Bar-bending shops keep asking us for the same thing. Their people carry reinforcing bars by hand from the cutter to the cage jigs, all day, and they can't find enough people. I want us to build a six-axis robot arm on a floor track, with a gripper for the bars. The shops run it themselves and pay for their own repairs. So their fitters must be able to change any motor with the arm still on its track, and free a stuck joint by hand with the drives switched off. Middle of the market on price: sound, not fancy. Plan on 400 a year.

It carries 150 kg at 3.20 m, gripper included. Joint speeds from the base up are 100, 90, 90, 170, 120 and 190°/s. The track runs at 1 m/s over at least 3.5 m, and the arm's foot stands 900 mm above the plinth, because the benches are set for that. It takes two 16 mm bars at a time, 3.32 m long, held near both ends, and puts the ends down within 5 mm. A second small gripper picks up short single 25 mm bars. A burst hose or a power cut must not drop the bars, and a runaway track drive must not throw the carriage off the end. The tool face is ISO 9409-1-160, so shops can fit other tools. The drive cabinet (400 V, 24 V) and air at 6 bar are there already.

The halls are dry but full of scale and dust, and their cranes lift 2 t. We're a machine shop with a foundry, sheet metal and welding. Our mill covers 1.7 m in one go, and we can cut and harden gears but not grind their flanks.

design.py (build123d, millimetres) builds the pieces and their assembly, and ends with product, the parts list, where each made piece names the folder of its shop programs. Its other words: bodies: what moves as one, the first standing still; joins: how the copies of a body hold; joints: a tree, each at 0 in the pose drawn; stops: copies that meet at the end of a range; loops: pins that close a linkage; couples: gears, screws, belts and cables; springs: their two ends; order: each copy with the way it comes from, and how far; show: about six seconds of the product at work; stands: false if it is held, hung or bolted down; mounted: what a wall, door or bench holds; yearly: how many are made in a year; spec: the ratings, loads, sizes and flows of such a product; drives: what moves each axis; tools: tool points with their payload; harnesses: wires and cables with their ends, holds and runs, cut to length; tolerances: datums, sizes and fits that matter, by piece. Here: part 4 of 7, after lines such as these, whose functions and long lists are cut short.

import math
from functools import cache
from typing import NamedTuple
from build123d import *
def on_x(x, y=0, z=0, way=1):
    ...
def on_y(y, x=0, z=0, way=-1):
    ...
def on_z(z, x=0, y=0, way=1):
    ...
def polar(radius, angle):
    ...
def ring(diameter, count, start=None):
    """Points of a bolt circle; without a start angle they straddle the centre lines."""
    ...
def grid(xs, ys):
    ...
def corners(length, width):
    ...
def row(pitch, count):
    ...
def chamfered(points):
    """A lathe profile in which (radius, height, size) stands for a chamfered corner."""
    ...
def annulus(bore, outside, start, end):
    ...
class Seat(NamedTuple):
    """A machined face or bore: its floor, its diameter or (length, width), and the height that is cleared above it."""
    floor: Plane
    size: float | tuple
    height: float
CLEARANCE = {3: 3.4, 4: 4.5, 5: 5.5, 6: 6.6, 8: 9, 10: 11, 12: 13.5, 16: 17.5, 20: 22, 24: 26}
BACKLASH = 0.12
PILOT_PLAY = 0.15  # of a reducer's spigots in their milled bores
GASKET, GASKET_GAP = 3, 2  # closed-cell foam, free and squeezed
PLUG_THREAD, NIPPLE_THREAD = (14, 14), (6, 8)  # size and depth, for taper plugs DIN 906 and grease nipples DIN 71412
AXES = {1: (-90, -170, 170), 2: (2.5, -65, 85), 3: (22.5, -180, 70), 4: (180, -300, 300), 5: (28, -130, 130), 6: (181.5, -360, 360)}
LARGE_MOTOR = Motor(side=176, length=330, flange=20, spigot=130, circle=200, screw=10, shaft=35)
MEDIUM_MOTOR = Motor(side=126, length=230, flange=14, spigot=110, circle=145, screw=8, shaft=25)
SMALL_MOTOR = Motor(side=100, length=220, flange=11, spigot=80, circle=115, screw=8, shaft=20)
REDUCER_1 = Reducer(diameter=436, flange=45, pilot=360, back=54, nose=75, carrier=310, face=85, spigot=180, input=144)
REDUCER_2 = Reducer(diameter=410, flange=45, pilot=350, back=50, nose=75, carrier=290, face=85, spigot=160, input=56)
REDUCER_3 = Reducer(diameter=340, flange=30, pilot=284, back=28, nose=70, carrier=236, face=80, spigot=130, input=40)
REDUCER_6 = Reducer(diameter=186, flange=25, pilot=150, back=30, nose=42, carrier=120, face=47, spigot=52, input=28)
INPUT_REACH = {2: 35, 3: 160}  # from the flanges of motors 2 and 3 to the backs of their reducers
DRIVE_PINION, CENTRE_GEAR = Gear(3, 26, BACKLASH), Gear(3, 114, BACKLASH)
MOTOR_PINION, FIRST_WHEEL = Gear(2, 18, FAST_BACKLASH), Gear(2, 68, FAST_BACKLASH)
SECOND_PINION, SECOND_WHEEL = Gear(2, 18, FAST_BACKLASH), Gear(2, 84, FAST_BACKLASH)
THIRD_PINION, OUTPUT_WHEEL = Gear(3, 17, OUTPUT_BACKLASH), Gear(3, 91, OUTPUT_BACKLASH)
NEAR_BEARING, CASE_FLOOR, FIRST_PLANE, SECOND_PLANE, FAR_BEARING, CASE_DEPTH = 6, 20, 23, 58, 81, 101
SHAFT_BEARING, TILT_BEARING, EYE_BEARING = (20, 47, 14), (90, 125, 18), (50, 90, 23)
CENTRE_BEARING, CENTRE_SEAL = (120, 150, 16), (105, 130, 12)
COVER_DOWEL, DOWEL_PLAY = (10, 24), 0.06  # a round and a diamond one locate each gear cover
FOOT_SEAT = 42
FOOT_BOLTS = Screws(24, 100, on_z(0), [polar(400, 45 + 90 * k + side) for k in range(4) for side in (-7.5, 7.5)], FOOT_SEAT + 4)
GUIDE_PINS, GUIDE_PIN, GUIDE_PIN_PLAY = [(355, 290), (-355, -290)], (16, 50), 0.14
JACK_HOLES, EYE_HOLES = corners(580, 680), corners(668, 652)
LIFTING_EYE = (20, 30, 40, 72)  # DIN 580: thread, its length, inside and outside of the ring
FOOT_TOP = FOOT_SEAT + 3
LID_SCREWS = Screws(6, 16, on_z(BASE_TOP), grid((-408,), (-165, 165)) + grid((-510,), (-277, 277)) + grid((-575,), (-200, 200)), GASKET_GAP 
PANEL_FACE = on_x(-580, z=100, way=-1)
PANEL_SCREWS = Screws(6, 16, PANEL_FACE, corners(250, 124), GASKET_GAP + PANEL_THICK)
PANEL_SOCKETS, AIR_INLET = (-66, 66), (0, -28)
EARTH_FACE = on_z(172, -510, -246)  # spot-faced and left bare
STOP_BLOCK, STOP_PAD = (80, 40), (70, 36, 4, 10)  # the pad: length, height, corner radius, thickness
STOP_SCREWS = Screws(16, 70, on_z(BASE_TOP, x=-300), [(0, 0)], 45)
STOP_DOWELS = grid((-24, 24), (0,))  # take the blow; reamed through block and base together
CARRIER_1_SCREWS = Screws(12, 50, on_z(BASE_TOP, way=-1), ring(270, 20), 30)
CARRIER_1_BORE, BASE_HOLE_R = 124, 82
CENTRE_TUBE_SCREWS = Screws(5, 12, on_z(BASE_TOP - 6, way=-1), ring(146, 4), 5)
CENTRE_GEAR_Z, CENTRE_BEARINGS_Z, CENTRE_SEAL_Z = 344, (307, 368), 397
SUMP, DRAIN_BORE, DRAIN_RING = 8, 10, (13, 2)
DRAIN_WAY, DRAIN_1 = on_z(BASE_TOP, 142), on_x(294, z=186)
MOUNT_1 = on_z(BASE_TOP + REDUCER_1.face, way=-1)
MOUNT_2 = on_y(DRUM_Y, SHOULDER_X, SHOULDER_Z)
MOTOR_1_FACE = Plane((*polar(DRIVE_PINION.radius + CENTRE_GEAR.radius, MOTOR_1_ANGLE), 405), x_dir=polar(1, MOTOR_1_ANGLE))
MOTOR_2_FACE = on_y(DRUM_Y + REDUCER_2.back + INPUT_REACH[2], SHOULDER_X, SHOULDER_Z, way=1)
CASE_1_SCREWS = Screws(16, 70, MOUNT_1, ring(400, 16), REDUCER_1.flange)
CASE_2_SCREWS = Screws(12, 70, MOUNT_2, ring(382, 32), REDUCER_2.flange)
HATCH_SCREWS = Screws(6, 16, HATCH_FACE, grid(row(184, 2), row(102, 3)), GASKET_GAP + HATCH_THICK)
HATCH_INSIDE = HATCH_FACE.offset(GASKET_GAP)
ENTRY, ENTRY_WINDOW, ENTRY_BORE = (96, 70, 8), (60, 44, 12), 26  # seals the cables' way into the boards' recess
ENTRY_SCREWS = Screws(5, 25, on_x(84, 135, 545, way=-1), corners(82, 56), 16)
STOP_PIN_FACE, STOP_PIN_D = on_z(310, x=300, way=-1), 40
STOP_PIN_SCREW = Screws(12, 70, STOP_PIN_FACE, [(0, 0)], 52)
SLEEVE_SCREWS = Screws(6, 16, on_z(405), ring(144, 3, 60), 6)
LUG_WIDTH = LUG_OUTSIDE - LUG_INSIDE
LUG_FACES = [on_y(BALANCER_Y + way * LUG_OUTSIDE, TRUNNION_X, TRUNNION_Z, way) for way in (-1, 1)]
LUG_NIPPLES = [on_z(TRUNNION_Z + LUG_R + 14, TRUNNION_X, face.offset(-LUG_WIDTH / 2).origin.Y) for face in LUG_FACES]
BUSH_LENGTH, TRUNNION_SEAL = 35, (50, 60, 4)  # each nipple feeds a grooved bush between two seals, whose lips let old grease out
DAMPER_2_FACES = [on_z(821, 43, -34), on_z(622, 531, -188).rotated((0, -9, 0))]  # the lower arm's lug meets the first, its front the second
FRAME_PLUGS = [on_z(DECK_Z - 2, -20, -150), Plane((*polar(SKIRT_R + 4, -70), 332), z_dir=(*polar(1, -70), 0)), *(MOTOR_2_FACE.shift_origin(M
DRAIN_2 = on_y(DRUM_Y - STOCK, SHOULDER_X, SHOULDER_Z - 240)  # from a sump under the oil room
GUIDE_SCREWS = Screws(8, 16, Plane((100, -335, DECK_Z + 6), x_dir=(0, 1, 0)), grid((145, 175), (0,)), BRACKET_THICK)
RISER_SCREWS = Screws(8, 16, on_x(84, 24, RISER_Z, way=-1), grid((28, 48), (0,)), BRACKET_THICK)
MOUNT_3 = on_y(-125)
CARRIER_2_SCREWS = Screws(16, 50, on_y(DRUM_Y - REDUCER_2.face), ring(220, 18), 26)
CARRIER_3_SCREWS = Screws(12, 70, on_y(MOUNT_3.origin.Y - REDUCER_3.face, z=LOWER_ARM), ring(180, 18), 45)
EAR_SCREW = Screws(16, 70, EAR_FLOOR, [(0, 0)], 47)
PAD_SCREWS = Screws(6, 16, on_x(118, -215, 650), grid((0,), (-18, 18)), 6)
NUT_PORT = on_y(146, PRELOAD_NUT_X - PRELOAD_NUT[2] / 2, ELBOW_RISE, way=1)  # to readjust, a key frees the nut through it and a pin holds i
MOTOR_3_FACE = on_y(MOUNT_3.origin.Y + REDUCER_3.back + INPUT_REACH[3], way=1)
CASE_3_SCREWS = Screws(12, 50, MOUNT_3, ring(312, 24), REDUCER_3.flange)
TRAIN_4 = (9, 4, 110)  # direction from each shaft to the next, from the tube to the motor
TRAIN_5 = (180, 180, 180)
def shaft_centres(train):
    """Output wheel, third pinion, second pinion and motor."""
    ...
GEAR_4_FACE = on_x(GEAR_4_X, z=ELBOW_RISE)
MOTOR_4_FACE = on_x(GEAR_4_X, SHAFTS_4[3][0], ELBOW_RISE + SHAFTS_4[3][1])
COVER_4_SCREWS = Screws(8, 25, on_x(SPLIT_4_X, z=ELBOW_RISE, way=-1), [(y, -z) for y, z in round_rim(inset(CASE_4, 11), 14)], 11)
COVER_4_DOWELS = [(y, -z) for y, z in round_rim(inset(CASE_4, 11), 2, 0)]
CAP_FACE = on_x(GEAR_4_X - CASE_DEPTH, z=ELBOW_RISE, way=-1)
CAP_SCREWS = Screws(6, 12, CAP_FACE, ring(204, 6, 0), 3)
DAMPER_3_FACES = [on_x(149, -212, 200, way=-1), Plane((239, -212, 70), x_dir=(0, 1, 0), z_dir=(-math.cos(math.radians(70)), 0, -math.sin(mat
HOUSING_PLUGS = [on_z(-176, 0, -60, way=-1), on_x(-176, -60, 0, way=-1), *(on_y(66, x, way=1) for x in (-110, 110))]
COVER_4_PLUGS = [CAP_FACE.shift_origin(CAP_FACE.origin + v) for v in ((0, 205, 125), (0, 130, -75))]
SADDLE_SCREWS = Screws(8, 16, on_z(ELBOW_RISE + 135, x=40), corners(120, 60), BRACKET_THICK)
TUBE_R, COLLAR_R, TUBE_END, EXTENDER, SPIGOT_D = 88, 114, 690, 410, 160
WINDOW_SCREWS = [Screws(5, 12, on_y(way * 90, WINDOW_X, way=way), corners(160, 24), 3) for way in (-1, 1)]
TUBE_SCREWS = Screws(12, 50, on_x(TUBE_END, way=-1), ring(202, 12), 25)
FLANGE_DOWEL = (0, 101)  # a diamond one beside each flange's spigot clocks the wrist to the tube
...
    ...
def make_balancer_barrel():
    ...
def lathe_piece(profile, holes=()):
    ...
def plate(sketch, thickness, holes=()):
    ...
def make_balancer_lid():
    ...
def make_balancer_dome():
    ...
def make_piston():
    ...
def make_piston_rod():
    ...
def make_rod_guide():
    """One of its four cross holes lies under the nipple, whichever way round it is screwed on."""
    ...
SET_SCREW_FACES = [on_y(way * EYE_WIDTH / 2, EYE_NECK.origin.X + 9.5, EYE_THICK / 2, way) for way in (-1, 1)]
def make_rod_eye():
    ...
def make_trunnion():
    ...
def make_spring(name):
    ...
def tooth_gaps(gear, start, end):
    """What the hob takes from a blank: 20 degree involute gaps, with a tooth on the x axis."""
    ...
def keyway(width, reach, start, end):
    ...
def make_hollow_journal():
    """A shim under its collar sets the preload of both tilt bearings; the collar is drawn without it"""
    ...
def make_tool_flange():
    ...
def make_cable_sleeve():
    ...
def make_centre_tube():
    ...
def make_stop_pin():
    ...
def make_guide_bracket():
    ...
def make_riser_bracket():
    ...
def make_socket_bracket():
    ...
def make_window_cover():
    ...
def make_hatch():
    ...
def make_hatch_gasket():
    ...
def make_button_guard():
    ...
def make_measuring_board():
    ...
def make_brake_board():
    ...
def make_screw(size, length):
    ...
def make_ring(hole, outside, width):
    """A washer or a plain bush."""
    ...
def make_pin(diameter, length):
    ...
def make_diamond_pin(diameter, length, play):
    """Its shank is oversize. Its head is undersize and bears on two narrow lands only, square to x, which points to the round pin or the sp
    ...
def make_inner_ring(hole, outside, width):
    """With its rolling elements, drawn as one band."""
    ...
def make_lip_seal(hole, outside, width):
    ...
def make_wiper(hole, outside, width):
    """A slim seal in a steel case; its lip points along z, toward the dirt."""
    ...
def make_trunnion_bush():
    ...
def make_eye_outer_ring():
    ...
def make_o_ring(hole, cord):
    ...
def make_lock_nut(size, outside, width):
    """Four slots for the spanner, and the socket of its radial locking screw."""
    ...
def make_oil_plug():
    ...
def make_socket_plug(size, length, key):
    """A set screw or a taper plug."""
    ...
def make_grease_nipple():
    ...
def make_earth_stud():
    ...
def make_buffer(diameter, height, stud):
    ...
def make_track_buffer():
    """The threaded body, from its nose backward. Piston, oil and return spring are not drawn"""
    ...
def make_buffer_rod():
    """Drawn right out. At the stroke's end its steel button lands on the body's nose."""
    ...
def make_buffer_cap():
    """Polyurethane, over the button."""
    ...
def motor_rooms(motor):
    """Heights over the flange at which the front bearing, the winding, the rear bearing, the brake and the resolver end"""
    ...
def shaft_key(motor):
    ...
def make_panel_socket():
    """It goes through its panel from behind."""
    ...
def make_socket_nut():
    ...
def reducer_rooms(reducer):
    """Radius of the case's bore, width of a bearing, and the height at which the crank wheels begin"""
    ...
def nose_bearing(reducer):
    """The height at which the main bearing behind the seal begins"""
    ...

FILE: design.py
def make_reducer_carrier(reducer, screws):
    """The output carrier with its two cycloid discs and three crank wheels; their teeth are not drawn."""
    inside, width, start = reducer_rooms(reducer)
    outer, spigot, low, high = reducer.carrier / 2, (reducer.spigot - PILOT_PLAY) / 2, start + 2 * width + 1.5, nose_bearing(reducer) - 0.5
    hollow, middle = CARRIER_1_BORE / 2 if reducer == REDUCER_1 else 0, (low + high) / 2
    wheel = inside - 3 - reducer.input / 2
    with BuildPart() as carrier:
        turned(chamfered([(hollow, start + width + 1), (outer, start + width + 1), (outer, low), (inside - 4.5, low), (inside - 4.5, middle - 0.5), (outer - 20, middle - 0.5), (outer - 20, middle + 0.5),
                          (inside - 4.5, middle + 0.5), (inside - 4.5, high), (outer, high), (outer, reducer.face, 1), (spigot, reducer.face), (spigot, reducer.face + 6, 1), (hollow, reducer.face + 6)]))
        cranks = ring(reducer.input + wheel + 1, 3)
        pad(on_z(start + 1), discs(wheel, cranks), width - 1)
        pad(on_z(start + 1), discs(wheel / 3, cranks), width + 1)
        remove(tapped(screws._replace(face=on_z(reducer.face))))
        if reducer in (REDUCER_2, REDUCER_6):  # room for the end of the input gear and its screw
            pad(on_z(start + width + 1), discs(reducer.input + 4), 2.5 * width, mode=CUT)
        if reducer == REDUCER_6:  # the oil's way in and out
            remove(drilled(on_z(reducer.face + 6), [(0, 0)], DRAIN_BORE, reducer.face + 6))
        if hollow:  # the seat of the centre gear's lower bearing, the centre tube's threads, and the oil's way out
            floor, mouth = on_z(MOUNT_1.origin.Z - CENTRE_BEARINGS_Z[0], way=-1), on_z(reducer.face + 6)
            remove(milled([Seat(floor, CENTRE_BEARING[1], CENTRE_BEARING[2] + 1.5), Seat(floor.offset(-2), 136, 3)]) + lead_ins([(mouth, CARRIER_1_BORE)]) + tapped(CENTRE_TUBE_SCREWS._replace(face=mouth)))
            remove(drilled(on_z(reducer.face, DRAIN_WAY.origin.X), [(0, 0)], DRAIN_BORE, reducer.face - start - width - 1)
                   + drilled(on_x(outer, z=nose_bearing(reducer) + width + SUMP / 2), [(0, 0)], SUMP, outer - DRAIN_WAY.origin.X))
    return carrier.part


def make_main_bearing(reducer):
    inside, width, _ = reducer_rooms(reducer)
    return make_ring(reducer.carrier + 0.08, 2 * inside, width)


def make_reducer_seal(reducer):
    inside, width, _ = reducer_rooms(reducer)
    return make_lip_seal(reducer.carrier, 2 * inside, width)


def make_input_gear(reducer):
    """In the motor's own coordinates. It slides onto the keyed shaft on the bench until the shaft bottoms in it, and a screw holds it there."""
    tip, r = reducer.input / 2, INPUT_BORE / 2
    if reducer == REDUCER_6:
        end, r = -SMALL_SHAFT_OUT - SMALL_INPUT_SCREW.grip, SMALL_MOTOR.shaft / 2 + 0.01
        return lathe_piece([(0, end), (tip, end), (tip, -10), (r, -10), (r, -SMALL_SHAFT_OUT), (0, -SMALL_SHAFT_OUT)], keyway(6, 12.3, -SMALL_SHAFT_OUT, -10) + cleared(SMALL_INPUT_SCREW))
    if reducer == REDUCER_2:
        end = -SHAFT_OUT - SUN_SCREW.grip
        return lathe_piece([(0, end), (tip, end), (tip, -12), (r, -12), (r, -SHAFT_OUT), (0, -SHAFT_OUT)], keyway(*KEY, -SHAFT_OUT, -12) + cleared(SUN_SCREW))
    end = -INPUT_REACH[3] - reducer_rooms(reducer)[1]
    return lathe_piece([(0, end), (tip, end), (tip, -90), (29, -76), (29, -12), (r, -12), (r, -SHAFT_OUT), (0, -SHAFT_OUT)], keyway(*KEY, -SHAFT_OUT, -12) + cleared(INPUT_SCREW, sunk=20))


def make_centre_gear():
    """It runs in a ball bearing at each end, clear of the centre tube."""
    hole, journal, shoulder, hub, width = CENTRE_SEAL[0] / 2 + 1.5, CENTRE_BEARING[0] / 2, 64, REDUCER_1.input / 2, CENTRE_BEARING[2]
    low, high = (z - CENTRE_GEAR_Z for z in CENTRE_BEARINGS_Z)
    return lathe_piece([(hole, low), (journal, low), (journal, low + width), (shoulder, low + width), (shoulder, -19), (hub, -19), (hub, 0), (CENTRE_GEAR.tip, 0), (CENTRE_GEAR.tip, 20),
                        (shoulder, 20), (shoulder, high), (journal, high), (journal, high + width), (hole, high + width)], tooth_gaps(CENTRE_GEAR, -1, 21))


def make_gearbox_case():
    with BuildPart() as case:
        pad(Plane.XY, oblong(226, 146, 12), GEARBOX_SCREWS.grip)
        turned([(0, -12), (65, -12), (65, 0), (72, 0), (72, 100), (0, 100)])
        pad(on_z(100), oblong(LARGE_MOTOR.side, LARGE_MOTOR.side, 14), GEARBOX_HEIGHT - 100)
        turned([(0, -12), (25.05, -12), (25.05, 20), (60, 20), (60, GEARBOX_HEIGHT - 10), (65, GEARBOX_HEIGHT - 10), (65, GEARBOX_HEIGHT), (0, GEARBOX_HEIGHT)], mode=CUT)
        remove(cleared(GEARBOX_SCREWS, Plane.XY) + tapped(TRACK_MOTOR_SCREWS._replace(face=on_z(GEARBOX_HEIGHT))))
    return case.part


PINION_DROP = CARRIAGE_Z + DRIVE_PLATE[2] - RACK_FOOT - 3


def make_gearbox_output():
    with BuildPart() as shaft:
        turned([(0, -PINION_DROP), (17.5, -PINION_DROP), (17.5, 24 - PINION_DROP), (25, 24 - PINION_DROP), (25, 20.1), (59, 20.1), (59, 76), (9, 76), (9, 66), (0, 66)])
        add(keyway(*shaft_key(LARGE_MOTOR), -PINION_DROP, 20 - PINION_DROP))
    return shaft.part


def make_gearbox_sun():
    floor = GEARBOX_HEIGHT - SHAFT_OUT
    return lathe_piece([(0, 76.5), (29, 76.5), (29, floor + 50), (INPUT_BORE / 2, floor + 50), (INPUT_BORE / 2, floor), (0, floor)],
                       keyway(*KEY, floor, floor + 50) + cleared(SUN_SCREW, on_z(floor, way=-1)))


def make_rack():
    module, slope = DRIVE_PINION.module, math.tan(math.radians(20))
    half, points = RACK_PITCH / 4 - BACKLASH / 2, []
    for x in row(RACK_PITCH, RACK_TEETH):
        points += [(x + way * (half - y * slope), y) for way, y in ((-1, -1.25 * module), (-1, module), (1, module), (1, -1.25 * module))]
    end, back = RACK_TEETH * RACK_PITCH / 2, module - RACK_SIDE
    return plate(outline([(-end, back), (-end, -1.25 * module), *points, (end, -1.25 * module), (end, back)]), RACK_SIDE, cleared(RACK_SCREWS, sunk=10))


def rail_section(play=0):
    half, height = RAIL[0] / 2 + play, RAIL[1] + play
    side = [(half, 0), (half, 12 + play), (half - 6, 18 + play), (half - 6, 24 - play), (half, 30 - play), (half, height - 2), (half - 2, height)]
    return outline(side + [(-y, z) for y, z in reversed(side)])


def make_rail():
    with BuildPart() as rail:
        pad(on_x(-RAIL_LENGTH / 2), rail_section(), RAIL_LENGTH)
        remove(cleared(RAIL_SCREWS, sunk=18))
    return rail.part


def make_guide_block():
    with BuildPart() as block:
        pad(on_z(9), oblong(*BLOCK[:2], 4), BLOCK[2] - 9)
        pad(on_x(-100), rail_section(0.04), 200, mode=CUT)
        remove(tapped(BLOCK_SCREWS, through=19))
    return block.part


CHAIN_LOW, CHAIN_HIGH = TROUGH_Z + TROUGH[3] + CHAIN[1] / 2, CARRIAGE_Z + CHAIN_STAND[2] + CHAIN[1] / 2
CHAIN_LEVEL = CHAIN_LOW + 2 * CHAIN_BEND
CHAIN_RISE = [(-2480, CHAIN_LEVEL), (-2260, 714), (-1940, 762), (-1640, 840), (-1300, 958), *((CHAIN_STAND_Y + y, CHAIN_HIGH + 2) for y in (-110, 30))]
CHAIN_COMBS = {"foot": (CHAIN_FIXED_Y - 40, CHAIN_LOW), "level": (-2540, CHAIN_LEVEL), "head": (CHAIN_STAND_Y - 40, CHAIN_HIGH + 2)}


def chain_run(way, bracket, combs):
    """Links along a line (y, z): side plates with a pivot at each end, a bar above and below, an end bracket, and combs that hold the leads."""
    (width, height, pitch), count = CHAIN, round(way.length / CHAIN[2])
    pins = [way.position_at(k / count) for k in range(count + 1)]
    links = [Location((a + b) / 2, math.degrees(math.atan2((b - a).Y, (b - a).X))) for a, b in zip(pins, pins[1:])]
    with BuildSketch() as plates:
        for k in (0, 1):  # outer and inner links
            with Locations(*links[k::2]):
                RectangleRounded(pitch + 20, height - 1 - 3 * k, 18)
    with BuildSketch() as bars, Locations(*links[:-2]), Locations(*grid((0,), row(height - 10, 2))):
        Rectangle(30, 4)
    with BuildPart() as chain:
        for side in (-1, 1):
            pad(on_x(side * (width / 2 - 5) - 5), plates.sketch, 10)
            pad(on_x(side * width / 2 - 2), discs(20, [(pin.X, pin.Y) for pin in pins[1:-1]]), 4, mode=CUT)
        pad(on_x(5 - width / 2), bars.sketch, width - 10)
        pad(bracket, oblong(width - 10, 40), CHAIN_SCREWS.grip)
        remove(cleared(CHAIN_SCREWS, bracket))
        for y, z in (CHAIN_COMBS[name] for name in combs):
            pad(on_y(y + 6, z=z), oblong(width - 10, height - 16), 12)
            remove([hole for x, diameter in CHAIN_LANES.values() for hole in drilled(on_y(y - 6, x, z), [(0, 0)], diameter, 12)])
    return chain.part


def chain_bend(level, way):
    """From the middle of the bend to where a run leaves it."""
    return ThreePointArc(*(Vector(CHAIN_BEND_Y, CHAIN_LOW + CHAIN_BEND) + polar(CHAIN_BEND, 180 - way * angle) for angle in (3, 45)), (CHAIN_BEND_Y, level))


def make_lower_run():
    """The chain is one strand of equal links."""
    with BuildLine() as way:
        Line(chain_bend(CHAIN_LOW, -1) @ 1, (CHAIN_FIXED_Y + 30, CHAIN_LOW))
    return chain_run(way.wire(), on_z(CHAIN_LOW - CHAIN[1] / 2, y=CHAIN_FIXED_Y), ["foot"])


def make_upper_run():
    with BuildLine() as way:
        Polyline(chain_bend(CHAIN_LEVEL, 1) @ 1, *CHAIN_RISE)
    return chain_run(way.wire(), on_z(CHAIN_HIGH - CHAIN[1] / 2, y=CHAIN_STAND_Y), ["level", "head"])


def make_glide_saddle():
    crown = CHAIN_LEVEL - CHAIN[1] / 2 - COLUMN_TOP - 1
    with BuildPart() as saddle:
        pad(Plane.XY, oblong(270, 80, 8), GLIDE_SCREWS.grip)
        for x in (-103, 97):
            pad(on_x(x), outline([(-40, 0), (40, 0), (46, crown + 20, 14), (-46, crown + 20, 14)]), 6)
        pad(on_x(-97), outline([(-44, crown - 24), (44, crown - 24), (44, crown - 12, 4), (16, crown, 40), (-16, crown, 40), (-44, crown - 12, 4)]), 194)
        remove(cleared(GLIDE_SCREWS, Plane.XY))
    return saddle.part


SWITCH_MOUTH = on_z(34)


def make_home_switch():
    with BuildPart() as switch:
        pad(SWITCH_MOUTH.offset(-10), discs(HOME_THREAD), BEAM_TOP + PLATE + 3 - CARRIAGE_Z - SWITCH_MOUTH.origin.Z + 10)  # 3 mm over the cam
        pad(SWITCH_MOUTH, discs(12), -10)
        pad(Plane.XY, outline(ring(27.7, 6)), 4)  # its lock nut
    return switch.part


REGULATOR_HEAD = (116, 70, 130)  # diameter, from, to
REGULATOR_IN, REGULATOR_OUT = (on_x(62, y, 104) for y in (-34, 34))
GAUGE_FACE = on_y(-62, z=100)
BOWL_THREAD, SPINDLE_THREAD, UNIT_THREAD_LENGTH = 60, 10, 12  # bowl, knob and gauge screw into the head
HEAD_THREADS = [(on_z(REGULATOR_HEAD[1], way=-1), BOWL_THREAD), (on_z(REGULATOR_HEAD[2]), SPINDLE_THREAD), (GAUGE_FACE, SPINDLE_THREAD)]


def make_air_regulator():
    """The head, with its ports and its foot bracket."""
    diameter, low, high = REGULATOR_HEAD
    with BuildPart() as regulator:
        turned([(0, low), (diameter / 2, low, 8), (diameter / 2, high - 10, 10), (30, high), (0, high)])
        pad(Plane.XY, oblong(72, 40, 2, (0, 74)), REGULATOR_SCREWS.grip)
        pad(Plane.XY, oblong(60, 5, at=(0, 56.5)), high - 16)
        for port in (REGULATOR_IN, REGULATOR_OUT, GAUGE_FACE):
            pad(port, discs(18), -26)
        remove(cleared(REGULATOR_SCREWS, Plane.XY) + [hole for face, size in HEAD_THREADS for hole in drilled(face, [(0, 0)], size, UNIT_THREAD_LENGTH + 2)])
    return regulator.part


def make_regulator_bowl():
    """With its drain cock."""
    rim, top = REGULATOR_HEAD[1], REGULATOR_HEAD[1] + UNIT_THREAD_LENGTH
    return lathe_piece([(0, 6), (7, 6), (7, 14), (37, 14, 16), (38, rim), (BOWL_THREAD / 2, rim), (BOWL_THREAD / 2, top), (0, top)])


def unit_spindle(z):
    return [(0, z - UNIT_THREAD_LENGTH), (SPINDLE_THREAD / 2, z - UNIT_THREAD_LENGTH), (SPINDLE_THREAD / 2, z)]


def make_regulator_knob():
    foot = REGULATOR_HEAD[2]
    return lathe_piece([*unit_spindle(foot), (22, foot), (21, foot + 26, 4), (0, foot + 26)], drilled(on_z(foot + 26), ring(46, 10), 7, 20))


def make_regulator_gauge():
    return lathe_piece([*unit_spindle(0), (20, 0, 3), (20, 18, 1), (17, 18), (17, 16), (0, 16)])


def make_lifting_eye():
    size, length, inside, outside = LIFTING_EYE
    with BuildPart() as eye:
        turned([(0, -length), (size / 2, -length), (size / 2, 0), (inside / 2, 0), (inside / 2, 8), (size / 2, 14), (0, 14)])
        with Locations(on_y(0, z=outside / 2 + 1)):
            Torus((outside + inside) / 4, (outside - inside) / 4)
    return eye.part


def make_cable_entry():
    """Its two halves close round the bundle, and are drawn as one"""
    return plate(oblong(*ENTRY), ENTRY_SCREWS.grip, cleared(ENTRY_SCREWS, Plane.XY) + drilled(on_z(ENTRY_SCREWS.grip), [(0, 0)], ENTRY_BORE, ENTRY_SCREWS.grip))


def make_bulkhead_socket():
    with BuildPart() as socket:
        pad(Plane.XY, oblong(93, 43, 4), SOCKET_SCREWS.grip)
        pad(Plane.XY, oblong(73, 41, 4), 29)
        pad(Plane.XY, oblong(58, 34, 2), -14)
        remove(drilled(on_z(SOCKET_SCREWS.grip), corners(83, 32), CLEARANCE[4], 6))
    return socket.part


def clip_centre(hole):
    return 0, hole / 2 + 11, hole / 2 + 3


def make_cable_clip(hole):
    (_, y, z), width = clip_centre(hole), 16 + 2 * clip_holes(hole)[-1][0]
    with BuildPart() as clip:
        pad(Plane.XY, oblong(width, y + 8, at=(0, y / 2 - 4)), 3)
        pad(on_x(-width / 2, y, z), discs(hole + 5), width)
        remove(drilled(on_x(width / 2, y, z), [(0, 0)], hole, width) + drilled(on_z(3), clip_holes(hole), CLEARANCE[6], 3))
    return clip.part


TRUMPET_FACE = on_x(-31, *clip_centre(CONDUIT_CLIP)[1:], way=-1)


def make_trumpet_clamp():
    with BuildPart() as clamp:
        add(make_cable_clip(CONDUIT_CLIP))
        pad(TRUMPET_FACE, discs(TRUMPET_THREAD[0]) - discs(CONDUIT_CLIP), -20)
    return clamp.part


def make_trumpet():
    (thread, length), wall, centre = TRUMPET_THREAD, 5.5, (CONDUIT_CLIP / 2 + TRUMPET_R, 0)
    with BuildPart() as trumpet:
        with BuildSketch(Plane.XZ):
            with BuildLine():
                inner = CenterArc(centre, TRUMPET_R, 180, -TRUMPET_ANGLE)
                outer = CenterArc(centre, TRUMPET_R - wall, 180, -TRUMPET_ANGLE)
                Line(inner @ 0, outer @ 0)
                Line(inner @ 1, outer @ 1)
            make_face()
        revolve()
        turned(annulus(thread, CONDUIT_CLIP + 2 * wall, -length, 0))
    return trumpet.part


def make_board_post():
    with BuildPart() as post:
        with BuildSketch():
            RegularPolygon(2.75, 6, major_radius=False)
        extrude(amount=-POST_HEIGHT)
        pad(on_z(-POST_HEIGHT), discs(3), -3)
        remove(drilled(Plane.XY, [(0, 0)], 3, 7))
    return post.part


def make_button_boot():
    """Closes the hatch's hole over a brake button."""
    return lathe_piece([(0, 1.3), (4.6, 1.3), (4.6, -1), (6.6, -1), (6.6, 0), (6, 0), (6, 3), (8, 3), (7, 7, 1.5), (0, 7)])


def make_battery():
    with BuildPart() as pack:
        pad(Plane.XY, oblong(96, 30, 4), BATTERY_SCREWS.grip)
        pad(Plane.XY, oblong(70, 56, 8), 30)
        remove(cleared(BATTERY_SCREWS, Plane.XY))
    return pack.part


BOX_INLET, BOX_OUTLET, AIR_VALVE_FACE = on_z(-10, 25, -118, way=-1), on_z(-10, -20, way=-1), on_z(0, 80, -100, way=-1)
AIR_VALVE_IN, AIR_VALVE_OUT = on_z(60, y=10), on_y(-44, z=33)


def make_air_valve():
    with BuildPart() as valve:
        pad(Plane.XY, oblong(50, 70, 8), 50)
        pad(Plane.XY, discs(10), -14)
        for port in (AIR_VALVE_IN, AIR_VALVE_OUT):
            pad(port, discs(18), -12)
        pad(on_x(25, z=24), discs(22), 16)
        pad(on_x(41, -14, 24), oblong(110, 30, 15), 14)  # its handle
    return valve.part


def make_inlet_nut():
    return plate(outline(ring(22, 6)), 6, drilled(on_z(6), [(0, 0)], 14, 6))


def make_air_inlet():
    return lathe_piece([(4, -18), (6, -18), (6, -11), (7, -11), (7, 0), (10, 0), (10, 18, 2), (4, 18)])


def make_junction_box():
    length, width, height = JUNCTION_BOX
    with BuildPart() as box:
        pad(Plane.XY, oblong(length - 6, width - 6, 6), height - 20)
        pad(on_z(height - 20), oblong(length, width, 8), 20)
        fillet(rim(box, Axis.Z), 3)
        pad(on_z(height), discs(12, corners(length - 30, width - 30)), 2)  # screws of its lid
        pad(on_z(height, length / 2 - 40), oblong(30, 70, 8), 4)  # its lock
        pad(on_x(length / 2 - 4, z=24), discs(22, grid(row(60, 4), (0,))), 20)  # spare glands
        for face in (BOX_INLET, BOX_OUTLET):
            pad(face, discs(17), -18)
        remove(tapped(BOX_SCREWS._replace(face=on_z(0, -JUNCTION_BOX_X, way=-1))) + blind_thread(AIR_VALVE_FACE, [(0, 0)], 10, 16))
    return box.part


def make_conduit_ring():
    with BuildPart() as holder:
        turned([(CONDUIT_CLIP / 2, -24, 12), (RING_R, -24, 10), (RING_R, 24, 10), (CONDUIT_CLIP / 2, 24, 12)], Plane(RING_CENTRE, z_dir=RING_WAY))
        pad(on_z(82, -20), oblong(40, 56, 5), 36)
        pad(on_z(82, 20), oblong(40, 60), RING_POST[1] - 81, mode=CUT)
        remove(tapped(RING_SCREWS))
    return holder.part


SWIVEL_OUTLETS = [on_x(SWIVEL_LENGTH + TOOL_PLATE[2] + 12, *SWIVEL_STEMS[0]), on_y(SWIVEL_STEMS[1][0] - 9, SWIVEL_LENGTH + TOOL_PLATE[2] + 14, SWIVEL_STEMS[1][1])]


def make_swivel_rotor():
    """Both faces follow ISO 9409-1-160; its seals, channels and slip rings are not drawn"""
    (flange, thick), front = SWIVEL_FLANGE, on_x(SWIVEL_LENGTH)
    with BuildPart() as rotor:
        turned(chamfered([(47, -5), (49.98, -5, 1), (49.98, 0), (SWIVEL_CORE_R, 0, 1), (SWIVEL_CORE_R, SWIVEL_LENGTH - thick), (flange, SWIVEL_LENGTH - thick, 1), (flange, SWIVEL_LENGTH, 1),
                          (50, SWIVEL_LENGTH, 1), (50, SWIVEL_LENGTH - 8), (47, SWIVEL_LENGTH - 8)]), on_x(0))
        for stem, length in zip(SWIVEL_STEMS, (2, 24)):
            pad(front, discs(17, [stem]), TOOL_PLATE[2] + length)
        for outlet, diameter in zip(SWIVEL_OUTLETS, (12, 15)):
            pad(outlet, discs(diameter), -11)
        remove(drilled(front, TOOL_SCREWS.points, CLEARANCE[TOOL_SCREWS.size], SWIVEL_LENGTH) + drilled(front, TOOL_HOLES[:1], DOWEL[0], SWIVEL_LENGTH))
    return rotor.part


def make_swivel_stator():
    """A ring with a pad for the torque arm, and a block with the inlets and a lug for the hose arm."""
    front, lug = SWIVEL_LENGTH - SWIVEL_FLANGE[1] - 1, on_x(HOSE_ARM_SCREWS.face.origin.X, 0, HOSE_ARM_FACE.origin.Z, way=-1)
    with BuildPart() as stator:
        turned(chamfered([(0, 2), (SWIVEL_R - 1, 2, 8), (SWIVEL_R - 1, front, 1), (0, front)]), on_x(0))
        pad(TORQUE_HEAD_SCREWS.face, oblong(20, TORQUE_ARM_WIDTH, 3), -12)
        pad(lug, oblong(62, 56, 3, (-121, 52)), lug.origin.X - 1)
        pad(lug, oblong(88, 48, 4, (-134, 4)), HOSE_ARM_SCREWS.grip)
        for inlet, diameter in zip(SWIVEL_INLETS, (12, 15)):
            pad(inlet, discs(diameter), -10)
        remove(drilled(on_x(front), [(0, 0)], 2 * SWIVEL_CORE_R + 0.1, front) + cleared(HOSE_ARM_SCREWS) + tapped(TORQUE_HEAD_SCREWS))
    return stator.part


VALVE_SOCKET, VALVE_INLET = on_y(-44, -56, 20), on_y(-48, -28, 20)
VALVE_PORTS = [[on_y(way * 48, x, 20, way) for x in (10, 34)] for way in (-1, 1)] + [[on_x(82, y, 24) for y in (-16, 16)]]  # to the near tong, the far tong and the gripper
SWITCH_SOCKETS = [on_y(way * 42, 58, 20, way) for way in (-1, 1)]


def make_valve_island():
    with BuildPart() as island:
        pad(Plane.XY, oblong(180, 72, 6), VALVE_SCREWS.grip)
        pad(Plane.XY, oblong(144, 72, 4), 32)
        for x in row(36, 3):
            pad(on_z(32, x + 10), oblong(26, 64, 3), 12)
        for port in (VALVE_SOCKET, VALVE_INLET, *sum(VALVE_PORTS, [])):
            pad(port, discs(12 if port is VALVE_SOCKET else 15), -14)
        for socket in SWITCH_SOCKETS:
            pad(socket, discs(8), -8)
        remove(cleared(VALVE_SCREWS, Plane.XY))
    return island.part


CYLINDER_PORTS = [on_y(CYLINDER[0] / 2 + CHECK_VALVE[2] + 10, z=z, way=1) for z in (64, 24)]  # toward the beam's middle
JAW_SWITCH = on_y(CYLINDER[0] / 2 + 3, 14, 60, way=1)


def make_cylinder():
    side, length = CYLINDER
    with BuildPart() as cylinder:
        with BuildSketch():
            RectangleRounded(side, side, 7)
            with PolarLocations(side / 2, 4), Locations((0, -14), (0, 14)):
                Rectangle(8, 5, mode=CUT)  # slots for the jaw switches
        extrude(amount=length)
        turned(annulus(0, *ROD_LOCK[1:]), mode=CUT)
        pad(on_y(side / 2, z=44, way=1), oblong(*CHECK_VALVE[:2], 2), CHECK_VALVE[2])  # block of the check valves
        for port in CYLINDER_PORTS:
            pad(port, discs(12), -12)
        pad(JAW_SWITCH, oblong(7, 24), -8)
        turned([(0, 0), (10.05, 0), (10.05, 28), (CYLINDER_BORE / 2 + 0.05, 28), (CYLINDER_BORE / 2 + 0.05, 72), (0, 72)], mode=CUT)
        remove(tapped(TONG_SCREWS, MOUNT_SCREWS))
    return cylinder.part


def make_cylinder_lock():
    return lathe_piece(annulus(*ROD_LOCK))

def make_cylinder_rod():
    """Piston, rod and clevis, with 5 mm of stroke in hand when the tong is shut on its bars."""
    with BuildPart() as rod:
        turned([(0, -60), (12, -60), (12, -20), (10, -20), (10, 53), (CYLINDER_BORE / 2, 53), (CYLINDER_BORE / 2, 67), (0, 67)])
        pad(on_z(-60), oblong(30, HOOK_THICK + 1), 33, mode=CUT)
        remove(drilled(on_y(-15, *ROD_PIN), [(0, 0)], 8, 30))
    return rod.part


GRIPPER_PORTS = [on_y(GRIPPER[1] / 2 + 10, x, 25, way=1) for x in (-16, 16)]


def make_parallel_gripper():
    with BuildPart() as gripper:
        pad(Plane.XY, oblong(*GRIPPER[:2], 6), GRIPPER[2])
        for port in GRIPPER_PORTS:
            pad(port, discs(12), -12)
        pad(on_y(60, z=GRIPPER[2]), jaw_section(0.05), 120, mode=CUT)
        remove(cleared(GRIPPER_SCREWS, Plane.XY, sunk=GRIPPER[2] - GRIPPER_SCREWS.grip + 1))
    return gripper.part


def jaw_section(play=0):
    side = [(14 + play, -20 - play), (14 + play, -10 + play), (10 + play, -10 + play), (10 + play, 4)]
    return outline(side + [(-x, z) for x, z in reversed(side)])


def make_gripper_jaw():
    with BuildPart() as jaw:
        pad(on_y(JAW_OPEN + JAW_LENGTH), jaw_section(), JAW_LENGTH)
        remove(blind_thread(on_z(4), FINGER_SCREWS.points[2:], 6, 12))
    return jaw.part


# ---------------------------------------------------------------- places


def at(link, face, turn=0):
    return link * face.location * Rot(Z=turn)


def squeezed(link, joint):
    """The place of a gasket under a cover."""
    return at(link, joint.face.offset((GASKET_GAP - GASKET) / 2))


def pin_pair(face, points, length):
    """The places of a round and a diamond pin, half in each piece, with x along the line between them."""
    (x, y), (u, v) = points
    return [face * Pos(*point, -length / 2) * Rot(Z=math.degrees(math.atan2(y - v, x - u))) for point in points]


def meshing(gear, other, toward, phase):
    """The angle at which a gear stands in mesh with another, which stands at phase and sees it in the direction toward."""
    return toward + 180 + 180 / gear.teeth - (phase - toward) * other.teeth / gear.teeth


def gear_train(case, train, phase):
    """Places in a gear case whose z runs away from the motor: third pinion, second wheel, second pinion, first wheel and rotor."""
    _, third, second, motor = (case * Pos(*centre) for centre in shaft_centres(train))
    return (third * Rot(Z=meshing(THIRD_PINION, OUTPUT_WHEEL, train[0], phase)), third * Pos(Z=SECOND_PLANE) * Rot(Z=train[1]),
            second * Rot(Z=meshing(SECOND_PINION, SECOND_WHEEL, train[1], train[1])), second * Pos(Z=FIRST_PLANE) * Rot(Z=train[2]),
            motor * Rot(Z=meshing(MOTOR_PINION, FIRST_WHEEL, train[2], train[2])) * Rot(X=180))


def main_bearings(axis):
    reducer, case = REDUCERS[axis]
    _, width, start = reducer_rooms(reducer)
    return [case * Pos(Z=z) for z in (start + width + 1, nose_bearing(reducer))]


def reducer_seal(axis):
    reducer, case = REDUCERS[axis]
    return case * Pos(Z=reducer.nose) * Rot(X=180)


def motor_bearings(motor):
    return [place * Pos(Z=z) for place in MOTORS[motor] for z in (0, motor_rooms(motor)[1])]


GEAR_CASE_4, GEAR_CASE_5 = at(HOUSING, GEAR_4_FACE.reverse()), at(WRIST, GEAR_5_FACE.reverse())
WHEEL_4_PHASE, WHEEL_5_PHASE = -90 - AXES[4][0], -AXES[5][0]
THIRD_PINIONS, SECOND_WHEELS, SECOND_PINIONS, FIRST_WHEELS, PINION_ROTORS = zip(gear_train(GEAR_CASE_4, [-angle for angle in TRAIN_4], WHEEL_4_PHASE), gear_train(GEAR_CASE_5, TRAIN_5, WHEEL_5_PHASE))
SHAFT_BEARINGS = [shaft * Pos(Z=z) for pair in zip(THIRD_PINIONS, SECOND_PINIONS) for shaft in pair for z in (NEAR_BEARING, FAR_BEARING)]
TILT_BEARINGS = [at(WRIST, on_y(way * TILT_BEARING_Y, way=way)) for way in (-1, 1)]
COVER_JOINTS = [(HOUSING, COVER_4_SCREWS, COVER_4_DOWELS), (WRIST, COVER_5_SCREWS, COVER_5_DOWELS)]
ROUND_DOWELS, DIAMOND_DOWELS = zip(*(pin_pair(at(link, joint.face), points, COVER_DOWEL[1]) for link, joint, points in COVER_JOINTS))
BASE_PINS = pin_pair(BASE, GUIDE_PINS, GUIDE_PIN[1])
EYE = at(ROD, on_y(0, EYE_X))
DRIVE = Pos(DRIVE_X, DRIVE_Y, CARRIAGE_Z)
GEARBOX = DRIVE * Pos(Z=DRIVE_PLATE[2])
TRACK_SHAFT = GEARBOX * Rot(Z=math.degrees((TRACK_JOINT_Y - DRIVE_Y) / DRIVE_PINION.radius))  # a tooth would stand in the gap at the rack's middle
MOTORS = {LARGE_MOTOR: [at(FRAME, MOTOR_1_FACE, 180), at(FRAME, MOTOR_2_FACE, 180), at(HOUSING, MOTOR_3_FACE), at(DRIVE, TRACK_MOTOR_SCREWS.face, 180)],
          MEDIUM_MOTOR: [at(HOUSING, MOTOR_4_FACE), at(WRIST, MOTOR_5_FACE)], SMALL_MOTOR: [at(TILT, MOTOR_6_FACE)]}
REDUCERS = {1: (REDUCER_1, at(FRAME, MOUNT_1)), 2: (REDUCER_2, at(FRAME, MOUNT_2)), 3: (REDUCER_3, at(HOUSING, MOUNT_3)), 6: (REDUCER_6, at(TILT, MOUNT_6))}
BOARDS = [at(FRAME, BOARD_SCREWS.face) * Pos(x, -y) for (x, y), *_ in (MEASURING_BOARD, BRAKE_BOARD)]
SOCKETS_AT, AIR_INLET_AT = [at(BASE, SOCKET_SCREWS.face) * Pos(X=x) for x in PANEL_SOCKETS], at(BASE, SOCKET_SCREWS.face) * Pos(*AIR_INLET)
SADDLE_AT, POST_AT = at(HOUSING, SADDLE_SCREWS.face), at(WRIST, POST_SCREWS.face)
BOX_AT = SADDLE_AT * Pos(JUNCTION_BOX_X, 0, SADDLE[2])
CLIP_LINKS = {"base": (BASE, "carriage"), "deck": (FRAME, "frame"), "guide": (FRAME, "frame"), "arm low": (ARM, "lower arm"), "arm high": (ARM, "lower arm"),
              "elbow": (HOUSING, "housing"), "left": (HOUSING, "housing"), "rear": (HOUSING, "housing"), "cheek": (WRIST, "forearm"), "leads": (WRIST, "forearm"),
              "conduit top": (HOUSING, "housing"), "conduit arm": (SWIVEL, "tilt"), **{name: (TOOL, "tool") for name in BEAM_CLIPS}}
CLIPS_AT = {name: at(CLIP_LINKS[name][0], face) for name, (_, face) in CLIPS.items()}
OIL_PLUGS = ([at(FRAME, face) for face in FRAME_PLUGS] + [at(HOUSING, face) for face in (*HOUSING_PLUGS, *COVER_4_PLUGS, NUT_PORT)] + [at(WRIST, face) for face in COVER_5_PLUGS + FORK_PLUGS] + [at(FLANGE, on_x(-8))])
DRAIN_PLUGS = [at(BASE, DRAIN_1), at(FRAME, DRAIN_2)]
EYE_AT = EYE * Pos(Z=-EYE_THICK / 2)
NIPPLES = [*(at(FRAME, face) for face in LUG_NIPPLES), at(BARREL, GUIDE_NIPPLE), at(EYE_AT, EYE_NIPPLE)]
SET_SCREWS = [at(EYE_AT, face.offset(ROD_RELIEF / 2 + SET_SCREW[1] - EYE_WIDTH / 2)) for face in SET_SCREW_FACES]
TRUNNION_SEALS = [at(FRAME, mouth.offset(-TRUNNION_SEAL[2])) for face in LUG_FACES for mouth in (face, face.offset(-LUG_WIDTH).reverse())]
FLANGE_DOWELS = [at(link, joint.face) * Pos(*FLANGE_DOWEL) * Rot(turn, 0, 90) * Pos(Z=-DOWEL[1] / 2) for link, joint, turn in ((TUBE, TUBE_SCREWS, 180), (WRIST, WRIST_SCREWS, 0))]
TOOL_DOWELS = [at(link, on_x(-DOWEL[1] / 2, *TOOL_HOLES[0])) * Rot(Z=90) for link in (FLANGE, TOOL)]
SOCKET_BRACKET_AT = at(WRIST, SOCKET_BRACKET_SCREWS.face)
WRIST_SOCKETS = [at(SOCKET_BRACKET_AT, on_x(0, *point)) for point in SOCKET_HOLES]

SIDES = (0, 180)
LEGS = [Pos(Y=y) * Rot(Z=side) * Pos(X=LEG_X) for y in LEGS_Y for side in SIDES]
BEAMS = [Pos(Y=y) * Rot(Z=side) for y in SECTIONS_Y for side in SIDES]
GIRDER_JOINTS = [Pos(Y=TRACK_JOINT_Y) * Rot(Z=side) for side in SIDES]
RAILS = [at(joint, on_x(RAIL_FOOT, z=RAIL_Z)) for joint in GIRDER_JOINTS]
RACK_AT = Pos(RACK_X, TRACK_JOINT_Y, RACK_FOOT) * Rot(Z=90)
BLOCKS = [at(Pos(Y=y) * Rot(Z=side), on_x(RAIL_FOOT, z=RAIL_Z)) for y in BLOCKS_Y for side in SIDES]
END_STOPS = [Pos(x, end + way * END_STOP[1] / 2, END_STOP_FOOT) for way, end in zip((-1, 1), TRACK_ENDS) for x in (BUFFER_X, -BUFFER_X)]
TRACK_BUFFERS = [on_y(end - way * BUFFER_NOSE, x, BUFFER_Z, -way).location for way, end in zip((-1, 1), TRACK_ENDS) for x in (BUFFER_X, -BUFFER_X)]
STAND_AT, CHAIN_FOOT_AT = Pos(CHAIN_X, CHAIN_STAND_Y, CARRIAGE_Z), Pos(CHAIN_X, CHAIN_FIXED_Y, TROUGH_Z + TROUGH[3])
RIVET_NUTS = [*(CHAIN_FOOT_AT * Pos(*point) for point in CHAIN_SCREWS.points), *(CLIPS_AT[name] * Pos(*point) for name in BEAM_CLIPS for point in CLIP_SCREWS[name].points)]
GLIDE_TIES = [Pos(Y=y) for y in LEGS_Y[1:3]]
SWITCH_AT, REGULATOR_AT = (at(Pos(Z=CARRIAGE_Z), face) for face in (HOME_SWITCH, REGULATOR_SCREWS.face))
EARTH_STUDS = [at(BASE, EARTH_FACE), at(LEGS[3], TRACK_EARTH)]
STOP_AT, CENTRE_TUBE_AT, ENTRY_AT = at(BASE, STOP_SCREWS.face), at(BASE, CENTRE_TUBE_SCREWS.face), at(FRAME, ENTRY_SCREWS.face)
STOP_PADS = [at(STOP_AT, on_y(way * STOP_BLOCK[1] / 2, z=STOP_SCREWS.grip - STOP_PAD[1] / 2, way=way)) for way in (-1, 1)]
TONGS = [at(TOOL, UNDER_BEAM) * Pos(0, y, -CYLINDER_MOUNT[2] - CYLINDER[1]) * Rot(Z=side) for y, side in zip(TONGS_Y, SIDES)]
VALVES_AT, GRIPPER_AT = at(TOOL, VALVE_SCREWS.face), at(TOOL, GRIPPER_SCREWS.face)

# Every screwed joint: its screws, the places of the link or piece in which it is drawn, and the body that carries it
FASTENINGS = {
    "anchors": (ANCHOR_BOLTS, LEGS, "track"),
    "jacks": (JACK_SCREWS, LEGS, "track"),
    "shoes": (SHOE_BOLTS, LEGS, "track"),
    **{f"push {k}": (joint, LEGS, "track") for k, joint in enumerate(PUSH_SCREWS, 1)},
    "splices": (SPLICE_SCREWS, GIRDER_JOINTS, "track"),
    "rails": (RAIL_SCREWS, RAILS, "track"),
    "rack": (RACK_SCREWS, [RACK_AT], "track"),
    "chain foot": (CHAIN_SCREWS, [CHAIN_FOOT_AT], "track"),
    "glides": (GLIDE_SCREWS, GLIDE_TIES, "track"),
    "blocks": (BLOCK_SCREWS, BLOCKS, "carriage"),
    "hangers": (HANGER_SCREWS, [Pos(Z=CARRIAGE_Z)], "carriage"),
    "drive plate": (DRIVE_PLATE_SCREWS, [DRIVE], "carriage"),
    "gearbox": (GEARBOX_SCREWS, [DRIVE], "carriage"),
    "motor 7": (TRACK_MOTOR_SCREWS, [DRIVE], "carriage"),
    "input 7": (SUN_SCREW, MOTORS[LARGE_MOTOR][3:], "rotor 7"),
    "regulator": (REGULATOR_SCREWS, [Pos(Z=CARRIAGE_Z)], "carriage"),
    "chain stand": (STAND_SCREWS, [STAND_AT * Rot(Z=90)], "carriage"),
    "chain head": (CHAIN_SCREWS, [STAND_AT * Pos(Z=CHAIN_STAND[2])], "carriage"),
    "feet": (FOOT_BOLTS, [BASE], "carriage"),
    "carrier 1": (CARRIER_1_SCREWS, [BASE], "carriage"),
    "centre tube": (CENTRE_TUBE_SCREWS, [BASE], "carriage"),
    "stop block": (STOP_SCREWS, [BASE], "carriage"),
    "base lid": (LID_SCREWS, [BASE], "carriage"),
    "panel": (PANEL_SCREWS, [BASE], "carriage"),
    "sockets": (SOCKET_SCREWS, [BASE], "carriage"),
    "case 1": (CASE_1_SCREWS, [FRAME], "frame"),
    "case 2": (CASE_2_SCREWS, [FRAME], "frame"),
    "motor 1": (MOTOR_SCREWS[1], [FRAME], "frame"),
    "motor 2": (MOTOR_SCREWS[2], [FRAME], "frame"),
    **{f"input {axis}": (joint, [MOTORS[LARGE_MOTOR][axis - 1]], f"rotor {axis}") for axis, joint in ((2, SUN_SCREW), (3, INPUT_SCREW))},
    "input 6": (SMALL_INPUT_SCREW, MOTORS[SMALL_MOTOR], "rotor 6"),
    "stop pin": (STOP_PIN_SCREW, [FRAME], "frame"),
    "sleeve": (SLEEVE_SCREWS, [FRAME], "frame"),
    "hatch": (HATCH_SCREWS, [FRAME], "frame"),
    "guard": (GUARD_SCREWS, [FRAME], "frame"),
    "entry": (ENTRY_SCREWS, [FRAME], "frame"),
    "boards": (BOARD_SCREWS, [FRAME], "frame"),
    "battery": (BATTERY_SCREWS, [FRAME], "frame"),
    "guide bracket": (GUIDE_SCREWS, [FRAME], "frame"),
    "riser bracket": (RISER_SCREWS, [FRAME], "frame"),
    "barrel": (BARREL_SCREWS, [BARREL], "barrel"),
    "dome": (DOME_SCREWS, [BARREL], "barrel"),
    "rod guide": (ROD_GUIDE_SCREWS, [BARREL], "barrel"),
    "right trunnion": (TRUNNION_SCREWS[0], [BARREL], "barrel"),
    "left trunnion": (TRUNNION_SCREWS[1], [BARREL], "barrel"),
    "carrier 2": (CARRIER_2_SCREWS, [ARM], "lower arm"),
    "carrier 3": (CARRIER_3_SCREWS, [ARM], "lower arm"),
    "ear": (EAR_SCREW, [ARM], "lower arm"),
    "arm pad": (PAD_SCREWS, [ARM], "lower arm"),
    "case 3": (CASE_3_SCREWS, [HOUSING], "housing"),
    "motor 3": (MOTOR_SCREWS[3], [HOUSING], "housing"),
    "motor 4": (MOTOR_SCREWS[4], [HOUSING], "housing"),
    "cover 4": (COVER_4_SCREWS, [HOUSING], "housing"),
    "cap": (CAP_SCREWS, [HOUSING], "housing"),
    "saddle": (SADDLE_SCREWS, [HOUSING], "housing"),
    "junction box": (BOX_SCREWS, [SADDLE_AT], "housing"),
    "white window": (WINDOW_SCREWS[0], [TUBE], "forearm"),
    "black window": (WINDOW_SCREWS[1], [TUBE], "forearm"),
    "extender": (TUBE_SCREWS, [TUBE], "forearm"),
    "wrist": (WRIST_SCREWS, [WRIST], "forearm"),
    "motor 5": (MOTOR_SCREWS[5], [WRIST], "forearm"),
    "gear cover": (COVER_5_SCREWS, [WRIST], "forearm"),
    "cable cover": (CABLE_COVER_SCREWS, [WRIST], "forearm"),
    "socket bracket": (SOCKET_BRACKET_SCREWS, [WRIST], "forearm"),
    "ring post": (POST_SCREWS, [WRIST], "forearm"),
    "conduit ring": (RING_SCREWS, [POST_AT], "forearm"),
    "wheel 5": (WHEEL_5_SCREWS, [TILT], "tilt"),
    "journal": (JOURNAL_SCREWS, [TILT], "tilt"),
    "case 6": (CASE_6_SCREWS, [TILT], "tilt"),
    "motor 6": (MOTOR_SCREWS[6], [TILT], "tilt"),
    "flange": (FLANGE_SCREWS, [SPINDLE], "tool"),
    "tool plate": (TOOL_SCREWS, [FLANGE], "tool"),
    "torque arm foot": (TORQUE_FOOT_SCREWS, [TILT], "tilt"),
    "torque arm head": (TORQUE_HEAD_SCREWS, [SWIVEL], "tilt"),
    "hose arm": (HOSE_ARM_SCREWS, [SWIVEL], "tilt"),
    "gripper beam": (BEAM_SCREWS, [TOOL], "tool"),
    "cylinders": (CYLINDER_SCREWS, [TOOL], "tool"),
    "cylinder mounts": (MOUNT_SCREWS, TONGS, "tool"),
    "tongs": (TONG_SCREWS, TONGS, "tool"),
    "valves": (VALVE_SCREWS, [TOOL], "tool"),
    "boom": (BOOM_SCREWS, [TOOL], "tool"),
    "adapter": (ADAPTER_SCREWS, [TOOL], "tool"),
    "parallel gripper": (GRIPPER_SCREWS, [TOOL], "tool"),
    "upper finger": (FINGER_SCREWS._replace(points=FINGER_SCREWS.points[2:]), [TOOL], "upper jaw"),
    "lower finger": (FINGER_SCREWS._replace(points=FINGER_SCREWS.points[:2]), [TOOL], "lower jaw"),
    **{f"{name} clip": (CLIP_SCREWS[name], [link], body) for name, (link, body) in CLIP_LINKS.items()},
}
WASHERED = {"sleeve": "Washer", "arm pad": "Washer", "cap": "Washer", "wrist": "Wrist washer"}  # these screws clamp plastics, or cast aluminium with 60 kN
SCREW_PLACES, SCREWS, WASHER_PLACES, WASHERS = {}, {}, {}, {}  # places by (size, length); copies by joint

for _name, (_joint, _links, _) in FASTENINGS.items():
    _same = SCREW_PLACES.setdefault((_joint.size, _joint.length), [])
    _new = [at(link, _joint.face) * Pos(x, y, _joint.grip) for link in _links for x, y in _joint.points]
    if _name in WASHERED:
        _under = WASHER_PLACES.setdefault(WASHERED[_name], [])
        WASHERS[_name] = [f"{WASHERED[_name]}-{len(_under) + k + 1}" for k in range(len(_new))]
        _under += _new
        _new = [place * Pos(Z=WASHER_SIZES[WASHERED[_name]][2]) for place in _new]
    SCREWS[_name] = [f"Screw M{_joint.size}x{_joint.length}-{len(_same) + k + 1}" for k in range(len(_new))]
    _same += _new


def each(piece, places):
    return [place * piece for place in places]


def screws(size, length):
    return each(make_screw(size, length), SCREW_PLACES[size, length])


def washers(name):
    return each(make_ring(*WASHER_SIZES[name]), WASHER_PLACES[name])


def clips(hole):
    return each(make_cable_clip(hole), [CLIPS_AT[name] for name in PLAIN_CLIPS if PLAIN_CLIPS[name] == hole])


if __name__ == "__main__":
    window_cover = make_window_cover()
    assembly = Compound(children=[
        BASE * make_base(),  # Base-1
        at(BASE, LID_SCREWS.face.offset(GASKET_GAP)) * make_base_lid(),  # Base lid-1
        squeezed(BASE, LID_SCREWS) * make_lid_gasket(),  # Lid gasket-1
        at(BASE, PANEL_FACE.offset(GASKET_GAP)) * make_connector_plate(),  # Connector plate-1
        squeezed(BASE, PANEL_SCREWS) * make_panel_gasket(),  # Panel gasket-1
        *each(make_bulkhead_socket(), SOCKETS_AT),  # Bulkhead socket
        STOP_AT * make_stop_block(),  # Stop block-1
        *each(make_stop_pad(), STOP_PADS),  # Stop pad
        *each(make_pin(*GUIDE_PIN), [BASE_PINS[0], *(STOP_AT * Pos(x, y, -GUIDE_PIN[1] / 2) for x, y in STOP_DOWELS)]),  # Guide pin
        BASE_PINS[1] * make_diamond_pin(*GUIDE_PIN, GUIDE_PIN_PLAY),  # Diamond guide pin-1
        *each(make_lifting_eye(), [BASE * Pos(x, y, FOOT_TOP) * Rot(Z=math.copysign(45, x * y)) for x, y in EYE_HOLES]),  # Lifting eye
        *each(make_ring(25, 44, 4), [BASE * Pos(x, y, FOOT_SEAT) for x, y in FOOT_BOLTS.points]),  # Foot washer
        *each(make_earth_stud(), EARTH_STUDS),  # Earth stud
        CENTRE_TUBE_AT * make_centre_tube(),  # Centre tube-1
        CENTRE_TUBE_AT * Pos(Z=sum(CENTRE_GROOVE[1:]) / 2) * make_o_ring(CARRIER_1_BORE - 5, 3),  # Centre tube O ring-1
        FRAME * make_frame(),  # Frame-1
        at(FRAME, on_z(CENTRE_SEAL_Z, way=-1)) * make_lip_seal(*CENTRE_SEAL),  # Centre seal-1
        at(FRAME, STOP_PIN_FACE) * make_stop_pin(),  # Stop pin-1
        at(FRAME, SLEEVE_SCREWS.face) * make_cable_sleeve(),  # Cable sleeve-1
        at(FRAME, GUIDE_SCREWS.face) * make_guide_bracket(),  # Guide bracket-1
        at(FRAME, RISER_SCREWS.face) * make_riser_bracket(),  # Riser bracket-1
        at(FRAME, HATCH_INSIDE) * make_hatch(),  # Hatch-1
        squeezed(FRAME, HATCH_SCREWS) * make_hatch_gasket(),  # Hatch gasket-1
        at(FRAME, GUARD_SCREWS.face) * make_button_guard(),  # Button guard-1
        ENTRY_AT * make_cable_entry(),  # Cable entry-1
        BOARDS[0] * make_measuring_board(),  # Measuring board-1
        BOARDS[1] * make_brake_board(),  # Brake board-1
        *each(make_board_post(), [at(FRAME, BOARD_SCREWS.face) * Pos(x, y) for x, y in BOARD_SCREWS.points]),  # Board post
        *each(make_button_boot(), [BOARDS[1] * Pos(x, y, -POST_HEIGHT) * Rot(X=180) for x, y in BUTTONS]),  # Button boot
        at(FRAME, BATTERY_SCREWS.face) * make_battery(),  # Battery-1
        ARM * make_lower_arm(),  # Lower arm-1
        at(ARM, PAD_SCREWS.face) * make_arm_pad(),  # Arm pad-1
        HOUSING * make_elbow_housing(),  # Elbow housing-1
        HOUSING * make_axis_4_cover(),  # Axis 4 cover-1
        at(HOUSING, CAP_FACE, -60) * make_cable_cap(),  # Cable cap-1
        TUBE * make_arm_tube(),  # Arm tube-1
        at(TUBE, WINDOW_SCREWS[0].face) * window_cover,  # White window cover-1
        at(TUBE, WINDOW_SCREWS[1].face) * window_cover,  # Black window cover-1
        TUBE * Pos(X=TUBE_END) * make_extender(),  # Extender-1
        WRIST * make_wrist_fork(),  # Wrist fork-1
        WRIST * make_gear_cover(),  # Gear cover-1
        WRIST * make_cable_cover(),  # Cable cover-1
        SOCKET_BRACKET_AT * make_socket_bracket(),  # Socket bracket-1
        WRIST_SOCKETS[0] * make_panel_socket(),  # Wrist motor socket-1
        WRIST_SOCKETS[1] * make_panel_socket(),  # Wrist resolver socket-1
        *each(make_socket_nut(), [place * Pos(Z=SOCKET_SHEET) for place in WRIST_SOCKETS]),  # Socket nut
        TILT * make_tilt_housing(),  # Tilt housing-1
        at(TILT, JOURNAL_SCREWS.face) * make_hollow_journal(),  # Hollow journal-1
        at(SPINDLE, FLANGE_SCREWS.face) * make_tool_flange(),  # Tool flange-1
        at(SPINDLE, FLANGE_SCREWS.face.offset(FLANGE_GLAND[1] / 2)) * make_o_ring(*FLANGE_RING),  # Flange O ring-1
        *each(make_oil_plug(), OIL_PLUGS),  # Oil plug
        *each(make_socket_plug(PLUG_THREAD[0], 10, 7), DRAIN_PLUGS),  # Drain plug
        at(BASE, DRAIN_WAY.offset(-DRAIN_RECESS / 2)) * make_o_ring(*DRAIN_RING),  # Drain O ring-1
        *each(make_grease_nipple(), NIPPLES),  # Grease nipple
        *each(make_buffer(50, 25, 10), [at(FRAME, face) for face in DAMPER_2_FACES] + [at(HOUSING, face) for face in DAMPER_3_FACES]),  # Buffer
        *each(make_track_buffer(), TRACK_BUFFERS),  # Track buffer
        *each(make_buffer_rod(), TRACK_BUFFERS),  # Track buffer rod
        *each(make_buffer_cap(), [place * Pos(Z=BUFFER_STROKE + BUFFER_BUTTON[1]) for place in TRACK_BUFFERS]),  # Track buffer cap
        *each(make_lock_nut(BUFFER_THREAD, *BUFFER_NUT), [place * Pos(Z=-BUFFER_NOSE - END_STOP[1] - BUFFER_NUT[1]) for place in TRACK_BUFFERS]),  # Track buffer nut
        *each(make_buffer(*WRIST_BUFFER), [at(WRIST, face) for face in DAMPER_5_FACES]),  # Wrist buffer

        BARREL * make_balancer_barrel(),  # Balancer barrel-1
        at(BARREL, BARREL_SCREWS.face) * make_balancer_lid(),  # Balancer lid-1
        at(BARREL, DOME_SCREWS.face) * make_balancer_dome(),  # Balancer dome-1
        at(BARREL, ROD_GUIDE_SCREWS.face) * make_rod_guide(),  # Rod guide-1
        *each(make_trunnion(), [at(BARREL, joint.face) for joint in TRUNNION_SCREWS]),  # Trunnion
        *each(make_trunnion_bush(), [at(FRAME, face.offset(-(LUG_WIDTH + BUSH_LENGTH) / 2)) for face in LUG_FACES]),  # Trunnion bush
        *each(make_wiper(*TRUNNION_SEAL), TRUNNION_SEALS),  # Trunnion seal
        at(BARREL, ROD_GUIDE_SCREWS.face.offset(WIPER_FLOOR)) * make_wiper(*ROD_WIPER),  # Rod wiper-1
        at(ROD, on_x(SPRING_BACK + SPRING_SEATS["Outer"])) * make_spring("Outer"),  # Outer spring-1
        at(ROD, on_x(SPRING_BACK + SPRING_SEATS["Second"])) * make_spring("Second"),  # Second spring-1
        at(ROD, on_x(SPRING_BACK + SPRING_SEATS["Third"])) * make_spring("Third"),  # Third spring-1
        at(ROD, on_x(SPRING_BACK + SPRING_SEATS["Inner"])) * make_spring("Inner"),  # Inner spring-1
        at(ROD, on_x(SPRING_BACK)) * make_piston(),  # Piston-1
        at(ROD, on_x(0)) * make_piston_rod(),  # Piston rod-1
        EYE_AT * make_rod_eye(),  # Rod eye-1
        *each(make_socket_plug(*SET_SCREW, 4), SET_SCREWS),  # Set screw
        EYE * Pos(Z=-EYE_BEARING[2] / 2) * make_eye_outer_ring(),  # Eye bearing outer-1
        EYE * Pos(Z=-EYE_BEARING[2] / 2) * make_inner_ring(*EYE_BEARING),  # Eye bearing inner-1
